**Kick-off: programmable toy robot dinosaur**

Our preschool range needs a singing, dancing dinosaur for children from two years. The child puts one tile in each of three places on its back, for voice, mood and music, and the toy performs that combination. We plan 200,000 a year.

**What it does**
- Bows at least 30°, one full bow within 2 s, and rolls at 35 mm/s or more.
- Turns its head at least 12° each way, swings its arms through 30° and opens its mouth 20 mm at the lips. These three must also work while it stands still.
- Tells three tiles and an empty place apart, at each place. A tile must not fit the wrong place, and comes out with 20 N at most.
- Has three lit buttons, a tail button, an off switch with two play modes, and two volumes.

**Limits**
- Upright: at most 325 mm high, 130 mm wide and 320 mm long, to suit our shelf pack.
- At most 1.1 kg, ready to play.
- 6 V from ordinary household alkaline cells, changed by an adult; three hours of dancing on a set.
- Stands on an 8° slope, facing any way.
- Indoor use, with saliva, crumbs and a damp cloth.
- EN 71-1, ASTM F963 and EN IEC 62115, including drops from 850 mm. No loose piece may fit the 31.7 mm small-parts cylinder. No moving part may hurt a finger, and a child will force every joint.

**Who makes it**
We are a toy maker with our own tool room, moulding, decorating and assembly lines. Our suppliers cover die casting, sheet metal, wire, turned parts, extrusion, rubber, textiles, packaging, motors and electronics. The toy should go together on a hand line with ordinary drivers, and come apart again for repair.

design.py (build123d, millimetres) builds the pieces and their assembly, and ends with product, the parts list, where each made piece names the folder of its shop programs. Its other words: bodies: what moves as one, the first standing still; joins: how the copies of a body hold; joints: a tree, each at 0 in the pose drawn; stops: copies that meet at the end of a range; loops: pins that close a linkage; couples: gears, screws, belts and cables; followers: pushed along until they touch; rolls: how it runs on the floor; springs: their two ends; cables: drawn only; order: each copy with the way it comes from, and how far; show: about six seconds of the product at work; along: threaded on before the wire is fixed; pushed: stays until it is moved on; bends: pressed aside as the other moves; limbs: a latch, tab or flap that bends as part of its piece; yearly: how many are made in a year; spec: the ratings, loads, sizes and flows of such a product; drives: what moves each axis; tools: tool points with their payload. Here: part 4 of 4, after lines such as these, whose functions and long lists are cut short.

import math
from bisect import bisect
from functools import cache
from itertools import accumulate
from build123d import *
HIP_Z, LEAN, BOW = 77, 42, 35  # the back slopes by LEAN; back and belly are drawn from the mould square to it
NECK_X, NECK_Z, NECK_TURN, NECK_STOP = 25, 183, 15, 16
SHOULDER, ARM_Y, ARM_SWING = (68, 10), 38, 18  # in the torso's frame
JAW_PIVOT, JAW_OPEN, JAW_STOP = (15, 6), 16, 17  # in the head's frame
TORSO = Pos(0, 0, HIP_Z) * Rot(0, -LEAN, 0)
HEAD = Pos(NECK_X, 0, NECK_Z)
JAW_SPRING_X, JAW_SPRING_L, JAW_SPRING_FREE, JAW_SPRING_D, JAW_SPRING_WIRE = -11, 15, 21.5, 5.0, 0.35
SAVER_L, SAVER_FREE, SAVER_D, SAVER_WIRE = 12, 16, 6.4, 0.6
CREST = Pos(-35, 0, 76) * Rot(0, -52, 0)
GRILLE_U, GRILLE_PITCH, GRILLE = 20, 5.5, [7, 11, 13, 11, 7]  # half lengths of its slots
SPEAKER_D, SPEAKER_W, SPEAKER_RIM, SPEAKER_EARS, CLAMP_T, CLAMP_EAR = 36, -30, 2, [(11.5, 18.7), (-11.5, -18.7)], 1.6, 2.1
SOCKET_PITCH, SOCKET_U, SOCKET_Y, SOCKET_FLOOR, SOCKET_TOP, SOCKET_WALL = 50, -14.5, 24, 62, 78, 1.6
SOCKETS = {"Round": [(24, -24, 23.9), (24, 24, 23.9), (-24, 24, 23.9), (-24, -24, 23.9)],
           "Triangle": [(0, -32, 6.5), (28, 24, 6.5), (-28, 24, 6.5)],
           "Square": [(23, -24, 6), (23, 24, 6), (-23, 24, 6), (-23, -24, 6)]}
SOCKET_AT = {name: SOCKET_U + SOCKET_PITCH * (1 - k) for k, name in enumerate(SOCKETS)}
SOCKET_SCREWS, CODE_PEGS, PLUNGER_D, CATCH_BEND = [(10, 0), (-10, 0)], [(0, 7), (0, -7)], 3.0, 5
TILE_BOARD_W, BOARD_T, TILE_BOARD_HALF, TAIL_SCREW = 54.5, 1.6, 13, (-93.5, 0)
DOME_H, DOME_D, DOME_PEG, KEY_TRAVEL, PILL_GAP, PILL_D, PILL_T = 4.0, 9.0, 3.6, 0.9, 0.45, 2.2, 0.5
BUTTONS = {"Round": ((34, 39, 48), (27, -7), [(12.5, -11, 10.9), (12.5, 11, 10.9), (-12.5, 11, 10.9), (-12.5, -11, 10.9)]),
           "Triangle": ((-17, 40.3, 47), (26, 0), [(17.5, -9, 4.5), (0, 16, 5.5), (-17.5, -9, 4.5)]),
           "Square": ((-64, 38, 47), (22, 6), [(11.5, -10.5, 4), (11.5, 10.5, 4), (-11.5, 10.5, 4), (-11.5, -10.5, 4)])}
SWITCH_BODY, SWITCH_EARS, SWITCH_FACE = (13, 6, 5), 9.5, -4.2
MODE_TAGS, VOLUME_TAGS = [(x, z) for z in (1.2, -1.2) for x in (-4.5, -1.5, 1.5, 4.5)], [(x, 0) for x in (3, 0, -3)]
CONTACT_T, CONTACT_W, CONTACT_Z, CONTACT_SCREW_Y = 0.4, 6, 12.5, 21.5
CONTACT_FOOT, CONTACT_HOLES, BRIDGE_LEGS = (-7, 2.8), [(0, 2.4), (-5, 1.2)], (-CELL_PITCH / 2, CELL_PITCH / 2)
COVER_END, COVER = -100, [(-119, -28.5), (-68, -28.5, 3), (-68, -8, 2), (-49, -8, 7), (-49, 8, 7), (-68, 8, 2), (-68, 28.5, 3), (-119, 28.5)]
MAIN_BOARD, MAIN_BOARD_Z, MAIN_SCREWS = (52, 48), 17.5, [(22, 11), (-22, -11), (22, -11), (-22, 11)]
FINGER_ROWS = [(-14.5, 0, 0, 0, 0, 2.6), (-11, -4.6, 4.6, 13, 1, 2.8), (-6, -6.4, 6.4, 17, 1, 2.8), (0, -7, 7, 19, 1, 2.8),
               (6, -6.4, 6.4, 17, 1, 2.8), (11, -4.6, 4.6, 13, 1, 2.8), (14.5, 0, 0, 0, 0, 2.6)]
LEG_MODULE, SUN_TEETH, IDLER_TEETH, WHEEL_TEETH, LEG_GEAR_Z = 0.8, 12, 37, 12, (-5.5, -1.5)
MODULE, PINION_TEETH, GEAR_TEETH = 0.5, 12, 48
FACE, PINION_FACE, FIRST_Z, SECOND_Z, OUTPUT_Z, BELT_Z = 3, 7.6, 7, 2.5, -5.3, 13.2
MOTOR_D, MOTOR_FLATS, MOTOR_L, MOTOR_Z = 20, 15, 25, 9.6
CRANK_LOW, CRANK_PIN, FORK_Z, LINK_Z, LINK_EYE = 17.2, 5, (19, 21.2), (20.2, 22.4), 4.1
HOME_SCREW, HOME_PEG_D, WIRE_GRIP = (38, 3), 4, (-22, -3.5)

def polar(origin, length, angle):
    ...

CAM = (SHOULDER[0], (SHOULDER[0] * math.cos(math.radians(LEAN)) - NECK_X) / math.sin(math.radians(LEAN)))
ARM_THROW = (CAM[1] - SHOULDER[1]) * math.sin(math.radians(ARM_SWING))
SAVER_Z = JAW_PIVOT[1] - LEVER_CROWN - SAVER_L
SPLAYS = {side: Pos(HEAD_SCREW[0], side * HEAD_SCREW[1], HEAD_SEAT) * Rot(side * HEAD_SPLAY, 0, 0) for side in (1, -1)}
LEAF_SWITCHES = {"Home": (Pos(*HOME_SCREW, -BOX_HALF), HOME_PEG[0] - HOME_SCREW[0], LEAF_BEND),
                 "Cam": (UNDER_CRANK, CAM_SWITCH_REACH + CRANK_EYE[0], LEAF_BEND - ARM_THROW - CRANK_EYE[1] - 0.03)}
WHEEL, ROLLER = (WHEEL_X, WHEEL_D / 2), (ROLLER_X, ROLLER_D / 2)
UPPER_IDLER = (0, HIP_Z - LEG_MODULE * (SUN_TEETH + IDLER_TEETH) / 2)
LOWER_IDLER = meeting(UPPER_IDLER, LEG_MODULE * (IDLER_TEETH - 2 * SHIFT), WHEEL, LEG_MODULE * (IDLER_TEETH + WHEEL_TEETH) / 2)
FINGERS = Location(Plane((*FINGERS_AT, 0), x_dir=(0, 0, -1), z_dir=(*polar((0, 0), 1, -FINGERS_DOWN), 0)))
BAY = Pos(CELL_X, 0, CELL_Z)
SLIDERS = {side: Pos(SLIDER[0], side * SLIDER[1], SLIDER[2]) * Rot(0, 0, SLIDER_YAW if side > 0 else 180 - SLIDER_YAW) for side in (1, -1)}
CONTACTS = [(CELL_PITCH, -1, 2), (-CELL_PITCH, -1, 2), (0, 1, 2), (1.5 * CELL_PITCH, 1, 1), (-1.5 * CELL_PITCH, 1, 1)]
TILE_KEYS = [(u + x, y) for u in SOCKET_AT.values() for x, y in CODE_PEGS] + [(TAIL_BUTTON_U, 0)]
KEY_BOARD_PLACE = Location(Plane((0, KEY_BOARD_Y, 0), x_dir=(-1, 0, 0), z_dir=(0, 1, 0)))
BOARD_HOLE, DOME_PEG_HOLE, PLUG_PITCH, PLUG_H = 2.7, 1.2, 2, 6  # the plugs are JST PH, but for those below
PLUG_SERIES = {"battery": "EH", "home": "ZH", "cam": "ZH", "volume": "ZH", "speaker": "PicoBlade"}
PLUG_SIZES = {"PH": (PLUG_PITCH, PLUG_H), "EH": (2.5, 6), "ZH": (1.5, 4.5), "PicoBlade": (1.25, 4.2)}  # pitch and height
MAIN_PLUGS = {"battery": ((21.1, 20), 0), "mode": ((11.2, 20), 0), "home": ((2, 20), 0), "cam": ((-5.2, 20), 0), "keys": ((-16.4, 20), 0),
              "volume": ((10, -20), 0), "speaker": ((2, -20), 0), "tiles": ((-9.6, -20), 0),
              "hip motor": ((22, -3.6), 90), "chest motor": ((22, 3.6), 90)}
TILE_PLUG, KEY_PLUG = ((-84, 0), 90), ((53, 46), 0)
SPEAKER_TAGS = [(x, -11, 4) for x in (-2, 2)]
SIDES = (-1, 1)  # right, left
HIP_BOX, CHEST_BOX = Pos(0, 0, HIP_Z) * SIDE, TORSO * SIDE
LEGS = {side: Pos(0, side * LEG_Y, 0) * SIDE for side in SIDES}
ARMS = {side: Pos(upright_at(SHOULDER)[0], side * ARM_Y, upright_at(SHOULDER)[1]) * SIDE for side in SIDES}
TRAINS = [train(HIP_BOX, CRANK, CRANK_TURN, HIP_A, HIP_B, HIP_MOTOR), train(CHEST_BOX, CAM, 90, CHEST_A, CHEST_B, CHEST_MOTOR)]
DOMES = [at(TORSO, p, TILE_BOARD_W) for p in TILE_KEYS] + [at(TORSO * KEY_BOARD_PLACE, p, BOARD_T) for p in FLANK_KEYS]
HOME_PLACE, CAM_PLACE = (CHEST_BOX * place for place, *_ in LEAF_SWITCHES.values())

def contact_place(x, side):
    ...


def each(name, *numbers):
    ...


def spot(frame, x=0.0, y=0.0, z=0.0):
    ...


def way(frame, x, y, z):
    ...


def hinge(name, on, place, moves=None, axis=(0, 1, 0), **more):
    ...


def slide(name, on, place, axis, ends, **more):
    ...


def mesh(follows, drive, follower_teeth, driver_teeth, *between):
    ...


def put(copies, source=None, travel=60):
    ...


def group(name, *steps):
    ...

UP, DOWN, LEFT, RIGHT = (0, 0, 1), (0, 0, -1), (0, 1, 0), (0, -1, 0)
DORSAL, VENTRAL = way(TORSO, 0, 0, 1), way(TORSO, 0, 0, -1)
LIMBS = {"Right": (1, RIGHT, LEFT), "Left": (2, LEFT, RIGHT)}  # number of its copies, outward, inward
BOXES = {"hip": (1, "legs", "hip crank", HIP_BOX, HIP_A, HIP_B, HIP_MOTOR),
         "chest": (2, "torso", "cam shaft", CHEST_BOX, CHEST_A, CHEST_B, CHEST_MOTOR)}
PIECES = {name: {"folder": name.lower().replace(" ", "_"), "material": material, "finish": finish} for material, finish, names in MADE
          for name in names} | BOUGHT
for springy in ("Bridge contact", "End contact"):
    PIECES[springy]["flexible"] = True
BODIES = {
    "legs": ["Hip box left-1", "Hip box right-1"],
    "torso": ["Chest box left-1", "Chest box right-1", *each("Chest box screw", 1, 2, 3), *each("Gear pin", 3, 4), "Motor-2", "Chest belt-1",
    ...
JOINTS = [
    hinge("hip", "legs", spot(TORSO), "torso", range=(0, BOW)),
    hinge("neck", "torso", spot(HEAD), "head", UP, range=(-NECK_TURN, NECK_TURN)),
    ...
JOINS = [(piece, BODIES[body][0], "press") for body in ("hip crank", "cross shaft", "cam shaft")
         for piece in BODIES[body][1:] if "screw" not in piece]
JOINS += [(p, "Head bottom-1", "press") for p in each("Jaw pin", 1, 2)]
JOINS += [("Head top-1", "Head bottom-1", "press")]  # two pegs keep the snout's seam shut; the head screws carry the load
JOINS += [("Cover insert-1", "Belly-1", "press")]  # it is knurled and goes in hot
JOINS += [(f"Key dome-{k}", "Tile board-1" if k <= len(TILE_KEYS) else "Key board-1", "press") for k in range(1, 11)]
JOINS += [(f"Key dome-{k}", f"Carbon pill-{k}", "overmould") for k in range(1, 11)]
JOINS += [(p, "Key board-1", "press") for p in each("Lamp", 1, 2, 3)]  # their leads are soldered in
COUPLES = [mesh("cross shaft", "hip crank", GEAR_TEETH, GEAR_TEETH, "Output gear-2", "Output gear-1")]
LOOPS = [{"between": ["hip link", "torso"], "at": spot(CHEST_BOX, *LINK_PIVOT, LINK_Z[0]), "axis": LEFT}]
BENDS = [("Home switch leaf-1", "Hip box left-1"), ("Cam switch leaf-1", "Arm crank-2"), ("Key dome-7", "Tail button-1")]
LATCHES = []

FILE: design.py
for box, (n, on, output, frame, a, b, motor) in BOXES.items():
    second, star, first, wheel_copy = (f"{piece}-{n}" for piece in ("Clutch wheel", "Clutch pinion", "First gear", "Pulley wheel"))
    BODIES |= {f"{box} second gear": [star, second], f"{box} first gear": [first], f"{box} pulley": [wheel_copy],
               f"{box} rotor": [f"Motor shaft-{n}", f"Motor pulley-{n}"]}
    JOINTS += [hinge(f"{box} {name}", on, spot(frame, *p, z))
               for name, p, z in (("second gear", a, SECOND_Z), ("first gear", b, FIRST_Z), ("pulley", a, BELT_Z), ("rotor", motor, 0))]
    JOINS += [(f"Motor pulley-{n}", f"Motor shaft-{n}", "press"),
              *((p, f"{box.title()} box left-1", "press") for p in each("Gear pin", 2 * n - 1, 2 * n))]
    COUPLES += [mesh(f"{box} second gear", output, PINION_TEETH, GEAR_TEETH, star, f"Output gear-{2 * n - 1}"),
                mesh(f"{box} first gear", f"{box} second gear", PINION_TEETH, GEAR_TEETH, first, second),
                mesh(f"{box} pulley", f"{box} first gear", PINION_TEETH, GEAR_TEETH, wheel_copy, first),
                {"follows": f"{box} rotor", "drive": f"{box} pulley", "between": [f"Motor pulley-{n}", wheel_copy], "belt": f"{box.title()} belt-1"}]

for (hand, (n, outward, _)), side in zip(LIMBS.items(), SIDES):
    h, upper, lower = hand.lower(), f"Leg gear-{2 * n - 1}", f"Leg gear-{2 * n}"
    BODIES |= {f"{h} arm": [f"Arm hub-{n}", f"{hand} arm inner-1", f"{hand} arm outer-1", f"Hand claws-{n}",
                            *(f"{name} screw-{n}" for name in ("Arm", "Hand", "Shoulder"))],
               f"{h} upper idler": [upper], f"{h} lower idler": [lower], f"{h} wheel": [f"Wheel-{n}", f"Tyre-{n}"],
               f"{h} roller": [f"Toe roller-{n}"]}
    JOINTS.append(hinge(f"{h} shoulder", "torso", spot(ARMS[side]), f"{h} arm", range=(-ARM_SWING, ARM_SWING)))
    JOINTS += [hinge(f"{h} {name}", "legs", spot(LEGS[side], *p))
               for name, p in (("upper idler", UPPER_IDLER), ("lower idler", LOWER_IDLER), ("wheel", WHEEL), ("roller", ROLLER))]
    JOINS.append((f"Tyre-{n}", f"Wheel-{n}", "press"))
    COUPLES += [mesh(f"{h} upper idler", "cross shaft", IDLER_TEETH, SUN_TEETH, upper, f"Hip pinion-{n}"),
                mesh(f"{h} lower idler", f"{h} upper idler", IDLER_TEETH, IDLER_TEETH, lower, upper),
                mesh(f"{h} wheel", f"{h} lower idler", WHEEL_TEETH, IDLER_TEETH, f"Wheel-{n}", lower)]
    LOOPS.append({"between": [f"{h} arm", "cam shaft"], "type": "slot", "at": spot(CHEST_BOX, CAM[0], CAM[1] - side * ARM_THROW, -side * FORK_Z[0]),
                  "axis": LEFT, "along": DORSAL})

for k, (name, u) in enumerate(SOCKET_AT.items()):
    s, plungers = name.lower(), (2 * k + 1, 2 * k + 2)
    BODIES |= {f"{s} tile": [f"{name} tile-1"], f"{s} button": [f"{name} button-1"], **{f"plunger {p}": [f"Plunger-{p}"] for p in plungers}}
    catches = {f"{s} catch {hand.lower()}": side for hand, side in zip(LIMBS, SIDES)}
    LATCHES += [{"name": catch_name, "of": "Back-1",
                 "box": [(u - 3.3, side * SOCKET_Y - 3, SOCKET_FLOOR + 3), (u + 3.3, side * SOCKET_Y + 3, SOCKET_TOP)],
                 "at": spot(TORSO, u, side * (SOCKET_Y - 0.8), SOCKET_FLOOR + 3), "axis": way(TORSO, -side, 0, 0), "range": (0, CATCH_BEND)}
                for catch_name, side in catches.items()]
    # The two catches keep a tile home; only above them is it held by the hand
    JOINTS += [slide(f"{s} tile", "torso", spot(TORSO, u, 0, SOCKET_FLOOR), DORSAL, (0, 20), comes_out=True, holds_by="hand",
                     after=dict.fromkeys(catches, CATCH_BEND)),
               slide(f"{s} button", "torso", spot(TORSO, *BUTTONS[name][0]), RIGHT, (0, KEY_TRAVEL))]
    JOINTS += [slide(f"plunger {p}", "torso", spot(TORSO, *TILE_KEYS[p - 1], SOCKET_FLOOR), DORSAL, (0, KEY_TRAVEL),
                     after={**dict.fromkeys(catches, CATCH_BEND), f"{s} tile": 20}) for p in plungers]
    BENDS += [(f"Key dome-{8 + k}", f"{name} button-1"), *((f"Key dome-{p}", f"Plunger-{p}") for p in plungers)]


def shaft_group(name, end_piece, shaft_copy):
    """A shaft is pressed into its left end piece, and goes into its bearing with it; each further piece is pressed down to the hub below it."""
    return group(name, put(end_piece), put(shaft_copy, RIGHT, 90))


def train_steps(n, box):
    return [*(put(f"{p}-{n}", RIGHT) for p in ("Clutch pinion", "Clutch wheel", "First gear", "Pulley wheel", "Motor pulley")),
            {"put": [f"{box} belt-1"], "in_place": "wound"}, put(f"{box} box right-1", RIGHT)]


def arm_steps(hand, n, outward, inward):
    return [group(f"{hand} arm", put(f"{hand} arm inner-1"), put(f"Hand claws-{n}", outward), put(f"{hand} arm outer-1", outward),
                  put([f"Arm screw-{n}", f"Hand screw-{n}"], inward)),
            put(f"@{hand} arm", outward), put(f"Shoulder screw-{n}", VENTRAL)]


def leg_steps(hand, n, outward, inward):
    inside = [each("Axle", *range(4 * n - 3, 4 * n + 1)), f"Leg gear-{2 * n - 1}", f"Leg gear-{2 * n}", f"Wheel-{n}", f"Tyre-{n}", f"Toe roller-{n}",
              f"Toe claws-{n}", f"{hand} leg outer-1"]
    return [group(f"{hand} leg", put(f"{hand} leg inner-1"), *(put(p, outward) for p in inside),
                  put([f"Heel screw-{n}", f"Toe screw-{n}"], inward)),
            put(f"@{hand} leg", outward), put(each("Hip screw", 2 * n - 1, 2 * n), outward)]


def slider_steps(name, n, side):
    return [group(name, put([f"{name} switch-1", f"{name} switch lever-1"]), put(f"Slider knob-{n}", way(TORSO * SLIDERS[side], 0, 1, 0))),
            put(f"@{name}", DORSAL), put(each("Switch screw", 2 * n - 1, 2 * n), DORSAL)]


ORDER = [
    # The hip box
    put("Hip box left-1"), put(each("Gear pin", 1, 2), RIGHT), put(["Motor-1", "Motor shaft-1"], RIGHT),
    shaft_group("crank", "Shaft bush-1", "Crank shaft-1"), put("@crank", LEFT), put("Output gear-1", RIGHT),
    shaft_group("cross", "Hip pinion-2", "Cross shaft-1"), put("@cross", LEFT, 90), put("Output gear-2", RIGHT, 70),
    *train_steps(1, "Hip"), put(each("Hip box screw", 1, 2, 3, 4), RIGHT),
    put("Hip crank-1", RIGHT), put("Hip pinion-1", RIGHT),
    # The chest box, and the link between the two
    shaft_group("cams", "Arm crank-2", "Crank shaft-2"),
    group("chest", put("Chest box left-1"), put(each("Gear pin", 3, 4), RIGHT), put(["Motor-2", "Motor shaft-2"], RIGHT),
          put("@cams", LEFT), *(put(p, RIGHT) for p in ("Neck carrier-1", "Neck cam-1", "Output gear-3", "Jaw cam-1")),
          *train_steps(2, "Chest"), put(each("Chest box screw", 1, 2, 3), RIGHT), put("Arm crank-1", RIGHT),
          *(put(p, LEFT) for name in LEAF_SWITCHES for p in ([f"{name} switch-1", f"{name} switch leaf-1"], f"{name} switch screw-1")),
          put("Shoulder pin-1", RIGHT, 70), put("Arm hub-1", RIGHT), put("Arm hub-2", LEFT)),
    put("@chest", way(TORSO, 1, 0, 0)), put("Hip link-1", RIGHT), put(each("Link screw", 1, 2), RIGHT),
    put("Hip bearing-1", RIGHT), put("Hip bearing-2", LEFT),
    # The back
    *(group(f"key {k}", put(f"Carbon pill-{k}"), put(f"Key dome-{k}", way(place, 0, 0, 1))) for k, place in enumerate(DOMES, 1)),
    group("keys", put("Key board-1"), put(each("Lamp", 1, 2, 3), LEFT), *(put(f"@key {k}", LEFT) for k in (8, 9, 10))),
    group("tile keys", put("Tile board-1"), *(put(f"@key {k}", DORSAL) for k in range(1, 8))),
    group("back", put("Back-1"),
          {"put": [f"{name} button-1" for name in BUTTONS], "path": [(0, -6.3, 0), way(TORSO, 0, 0, -20), (0, -14, 0), way(TORSO, 0, 0, -60)]},
          put([f"{name} socket-1" for name in SOCKETS], DORSAL), put([*each("Plunger", *range(1, 7)), "Tail button-1"], VENTRAL),
          put("@tile keys", VENTRAL, 90), put(each("Tile board screw", *range(1, 8)), VENTRAL),
          put("@keys", VENTRAL), put(each("Key board screw", 1, 2), VENTRAL)),
    put("@back", DORSAL, 120), put(each("Ear screw", 1, 2), VENTRAL),
    # The belly
    group("battery box", put("Battery box-1"), put([*each("Bridge contact", 1, 2, 3), *each("End contact", 1, 2)], UP),
          put(each("Contact screw", *range(1, 6)), UP), put("Main board-1", UP), put(each("Main board screw", 1, 2, 3, 4), UP)),
    group("belly", put("Belly-1"), put("Cover insert-1", DORSAL), put("Speaker-1", DORSAL), put("Speaker clamp-1", DORSAL),
          put(each("Speaker screw", 1, 2), DORSAL), put("@battery box", DORSAL, 90), put(each("Battery box screw", 1, 2, 3, 4), DORSAL),
          *slider_steps("Mode", 1, 1), *slider_steps("Volume", 2, -1)),
    put("@belly", VENTRAL, 120), put([*each("Chest screw", 1, 2, 3, 4), *each("Belly screw", 1, 2, 3)], VENTRAL), put(each("Cell", 1, 2, 3, 4), DOWN),
    group("cover", put("Battery cover-1"), put("Retaining washer-1", DORSAL)),
    {**put("@cover", (1, 0, -0.4), 20), "turn": {"at": (COVER_END, 0, 14), "axis": LEFT, "angle": 15}}, put("Cover screw-1", VENTRAL),
    # The lower head is built upside down, and set on the carrier's pegs with the rod in its guide
    group("jaw", put("Jaw-1"), put("Jaw liner-1", UP), put(each("Jaw screw", 1, 2), UP)),
    group("rod", put("Jaw rod-1"), put("Saver spring-1", UP)),
    group("lower head", put("Head bottom-1"), put("Jaw spring-1", DOWN), put("@jaw", DOWN), put("Jaw pin-1", RIGHT), put("Jaw pin-2", LEFT),
          put("@rod", DOWN), put("Rod screw-1", UP)),
    put("@lower head", UP), put(each("Neck screw", 1, 2), UP),
    group("skull", put("Head top-1"), put("Crest-1", way(CREST, 0, 0, 1)), put(each("Crest screw", 1, 2), way(CREST, 0, 0, -1), 20)),
    put("@skull", UP), *(put(f"Head screw-{k}", way(SPLAYS[side], 0, 0, -1), 150) for k, side in enumerate(SIDES, 1)),
    # Limbs and tiles
    *(step for hand, limb in LIMBS.items() for step in (*arm_steps(hand, *limb), *leg_steps(hand, *limb))),
    put([f"{name} tile-1" for name in SOCKETS], DORSAL, 20),
]

# Stranded wires of AWG 26 and two ribbons, and their ways through the torso
# The six leads that reach the main board from the back and the gearboxes lie in service loops: they are plugged in with the belly held 60 off
WIRE_D, RIBBON_T, WIRE_PITCH = 1.0, 0.9, 1.2
RIBBON = ("red", "grey", "grey", "grey", "grey", "grey")
RIBBON_PINS = [PLUG_PITCH * (k - 2.5) for k in range(len(RIBBON))]
ROUTES = {
    "battery": [(-43, 18.5, 42.5), (-37.5, 18.5, 47.5), (-38, 18.5, 55.5), (-45, 19.5, 58)],
    "mode": [(-58.5, 27.5, 55), (-58.3, 22.5, 56.5)],
    "volume": [(-58.5, -26, 56.5)],
    "hip motor": [(-13.5, 21.5, 64), (-16, 21, 73), (WIRE_GRIP[0], 21, HIP_Z + WIRE_GRIP[1]), (-34.5, 21.5, 62), (-43, 14.5, 57.5), (-54, 10, 55.5),
                  (-65, 5, 55.5), (-64, -5, 56), (-54, -6, 58)],
    "chest motor": [(-4, 20, 116.5), (-21.5, 19.8, 97.5), (-43.5, 19.8, 73.5), (-55, 13, 70), (-66, 13, 68), (-71, 13, 63), (-66, 13, 58),
                    (-57, 11, 60), (-49.5, 5, 60)],
    "home": [(23.5, 22.8, 110.5), (10, 22, 105), (-5, 21, 101.5), (-17.5, 21, 95), (-41.5, 22.5, 72.5), (-52, 27, 68), (-62, 33, 67), (-68, 33, 62), (-68, 25, 58.5)],
    "cam": [(7, 19.5, 107.5), (-6, 22, 105), (-20, 22.5, 98), (-41.5, 22.5, 79), (-55, 24, 72), (-69, 28, 67), (-77, 33, 62), (-79, 30, 57), (-76, 23, 57)],
    "speaker": [(22.5, -17.5, 68), (4.5, -22, 59), (-13.5, -22, 59), (-49.5, -20.5, 63), (-62.5, -20, 60.5)],
    "tiles": [(-84, -4, 54), (-71, -11, 56.5), (-58, -13, 64), (-53, -14, 77), (-60, -17, 85), (-68, -20, 77), (-77, -20, 63)],
    "keys": [(-68, 2, 77), (-61, -3, 84), (-53, -3, 80), (-54, -2, 69), (-63, 0, 63.5), (-76, 3, 62), (-86, 11, 58.5)],
}


def leads(plug, colours, terminals, apart=(0, 1, 0), leaving=None, d=WIRE_D):
    """Wires side by side, from the terminals of a part along their route and down into a plug of the main board."""
    ((x, y), turn), (pitch, high) = MAIN_PLUGS[plug], PLUG_SIZES[PLUG_SERIES.get(plug, "PH")]
    route, top, ways = [Vector(p) for p in ROUTES[plug]], MAIN_BOARD_Z + BOARD_T + high, [Vector(apart)]
    for before, after in zip([Vector(terminals[0]), *route], [*route[1:], Vector(spot(BAY, x, y, top))]):
        heading = (after - before).normalized()
        ways.append((ways[-1] - heading * ways[-1].dot(heading)).normalized())
    cables = []
    for k, (colour, start) in enumerate(zip(colours, terminals)):
        off = k - (len(colours) - 1) / 2
        points = [Vector(start), *(p + a * (off * WIRE_PITCH) for p, a in zip(route, ways[1:])),
                  Vector(spot(BAY, *polar((x, y), off * pitch, turn), top))]
        headings = [(b - a).normalized() for a, b in zip(points[:1] + points, points[1:])] + [DOWN]
        headings[0] = leaving or headings[0]
        bodies = ["legs" if plug == "hip motor" and j < 4 else "torso" for j in range(len(points))]
        cables.append({"d": d, "finish": f"{colour} plastic",
                       "through": [[body, tuple(p), tuple(h)] for body, p, h in zip(bodies, points, headings)]})
    return cables


motor_tags = [[spot(t[3], 0, y, -MOTOR_L - 3.4) for y in (7.7, -7.7)] for t in TRAINS]
TAG_END = SWITCH_FACE - SWITCH_BODY[1] - 2.4
mode_tags, volume_tags = ([spot(TORSO * SLIDERS[side], x, TAG_END, z) for x, z in tags]
                          for side, tags in ((1, [MODE_TAGS[k] for k in (0, 1, 4, 5)]), (-1, VOLUME_TAGS[:2])))


def mode_link():
    """A bow of wire between the supply pole's two playing tags, round the common tag."""
    (x0, z), (x1, _), place = MODE_TAGS[4], MODE_TAGS[6], TORSO * SLIDERS[1]
    bow = [((x0, z), (0, 0, -1)), (((x0 + x1) / 2, z - (x1 - x0) / 2), (1, 0, 0)), ((x1, z), (0, 0, 1))]
    return {"d": WIRE_D, "finish": "orange plastic",
            "through": [["torso", spot(place, x, TAG_END, z), way(place, *heading)] for (x, z), heading in bow]}


CABLES = [
    *leads("battery", ("red", "black"), [spot(contact_place(x, side), 0, CONTACT_HOLES[1][0] - 0.7, CONTACT_T) for x, side, _ in CONTACTS[3:]],
           (0, -1, 0)),
    *leads("mode", ("black", "yellow", "orange", "red"), mode_tags, (1, 0, 0)),
    mode_link(),
    *leads("volume", ("grey", "black"), volume_tags, (1, 0, 0)),
    *leads("hip motor", ("red", "black"), motor_tags[0]),
    *leads("chest motor", ("red", "black"), motor_tags[1]),
    *leads("home", ("white", "black"), [spot(HOME_PLACE, 5.2, v, -2.2) for v in (-1.5, 1.5)]),
    *leads("cam", ("green", "black"), [spot(CAM_PLACE, -5.2, v, -2.2) for v in (-1.5, 1.5)]),
    *leads("speaker", ("blue", "blue"), [spot(TORSO * Pos(GRILLE_U, 0, SPEAKER_W), *p) for p in SPEAKER_TAGS]),
    *leads("tiles", RIBBON, [spot(TORSO * Pos(*TILE_PLUG[0], TILE_BOARD_W - BOARD_T), 0, pitch, -PLUG_H) for pitch in RIBBON_PINS],
           LEFT, VENTRAL, RIBBON_T),
    *leads("keys", RIBBON, [spot(TORSO * KEY_BOARD_PLACE * Pos(*KEY_PLUG[0], 0), pitch, 0, -PLUG_H) for pitch in RIBBON_PINS],
           way(TORSO, -1, 0, 0), RIGHT, RIBBON_T),
]

product = {
    "name": "Dancing toy dinosaur",
    "yearly": 200000,
    "pieces": PIECES,
    "bodies": BODIES,
    "joins": JOINS,
    "joints": JOINTS,
    "stops": [{"joint": f"{name.lower()} tile", "at": 0, "between": [f"{name} tile-1", f"{name} socket-1"]} for name in SOCKETS]
    + [{"joint": "neck", "at": side * NECK_STOP, "between": ["Neck carrier-1", "Chest box left-1"]} for side in SIDES],
    "loops": LOOPS,
    "couples": COUPLES,
    "followers": [{"joint": "neck", "between": ["Neck carrier-1", "Neck cam-1"], "pushed": True},
                  {"joint": "jaw rod", "between": ["Jaw rod-1", "Jaw cam-1"], "toward": -1},
                  {"joint": "jaw", "between": ["Jaw liner-1", "Rod screw-1"], "toward": 1}],
    "limbs": LATCHES,
    "bends": BENDS,
    "springs": [{"copy": "Jaw spring-1", "from": ["head", spot(HEAD, JAW_SPRING_X, 0, JAW_PIVOT[1] + JAW_SPRING_L)],
                 "to": ["jaw", spot(HEAD, JAW_SPRING_X, 0, JAW_PIVOT[1])]},
                {"copy": "Saver spring-1", "from": ["jaw rod", spot(HEAD, 0, 0, SAVER_Z)], "to": ["jaw", spot(HEAD, 0, 0, SAVER_Z + SAVER_L)]}],
    "rolls": {"along": (1, 0, 0), "driven_by": "right wheel",
              "wheels": [["right wheel", "Tyre-1"], ["left wheel", "Tyre-2"], ["right roller", "Toe roller-1"], ["left roller", "Toe roller-2"]]},
    # 2 mN m at stall and 11000 rpm unloaded, through 192 to 1 at 55 per cent, give 0.2 N m, but the clutch sets the peak.
    # The speed is that at the rated torque
    "drives": [{"joint": output, "by": [f"Motor-{n}", f"Motor shaft-{n}"], "rated": 0.08, "peak": 0.14, "speed": 210}
               for n, _, output, *_ in BOXES.values()],
    "tools": [{"on": f"Hand claws-{n}", "at": spot(ARMS[side] * FINGERS, 0, 0, FINGER_ROWS[3][3]), "payload_kg": 0}  # the hands only wave
              for n, side in enumerate(SIDES, 1)],
    # Rails: 6 V from four AA cells, through a 1.5 A fuse, one pole of the mode switch (the stop; the tags of its two playing positions are linked)
    # and diodes that block reversed cells; 3.3 V, 250 mA, from a regulator on the main board. Each motor (0.5 A at stall) hangs by two wires
    # on a 6 V bridge that drives, coasts or brakes it, with a shunt that shows a stall; the speaker by two on a 6 V transistor stage.
    # The mode switch's other pole and the home, cam and volume switches reach an input each by two wires; tile board and key board,
    # with its three lamps, each take 3.3 V by a ribbon of six. A pin of the processor, low in sleep, feeds the tiles' dividers.
    "cables": CABLES,
    "order": ORDER,
    "show": [{"move": {"tail button": KEY_TRAVEL}, "seconds": 0.3}, {"move": {"tail button": 0}, "seconds": 0.3},
             {"move": {"cam shaft": 360}, "seconds": 1.6, "steady": True},
             {"move": {"hip crank": 360, "cam shaft": 720}, "seconds": 2, "steady": True},
             {"move": {"hip crank": 0, "cam shaft": 1080}, "seconds": 2, "steady": True}],
    "spec": {"size": [None, 116, 291], "grams": 900, "volts": 6},
}
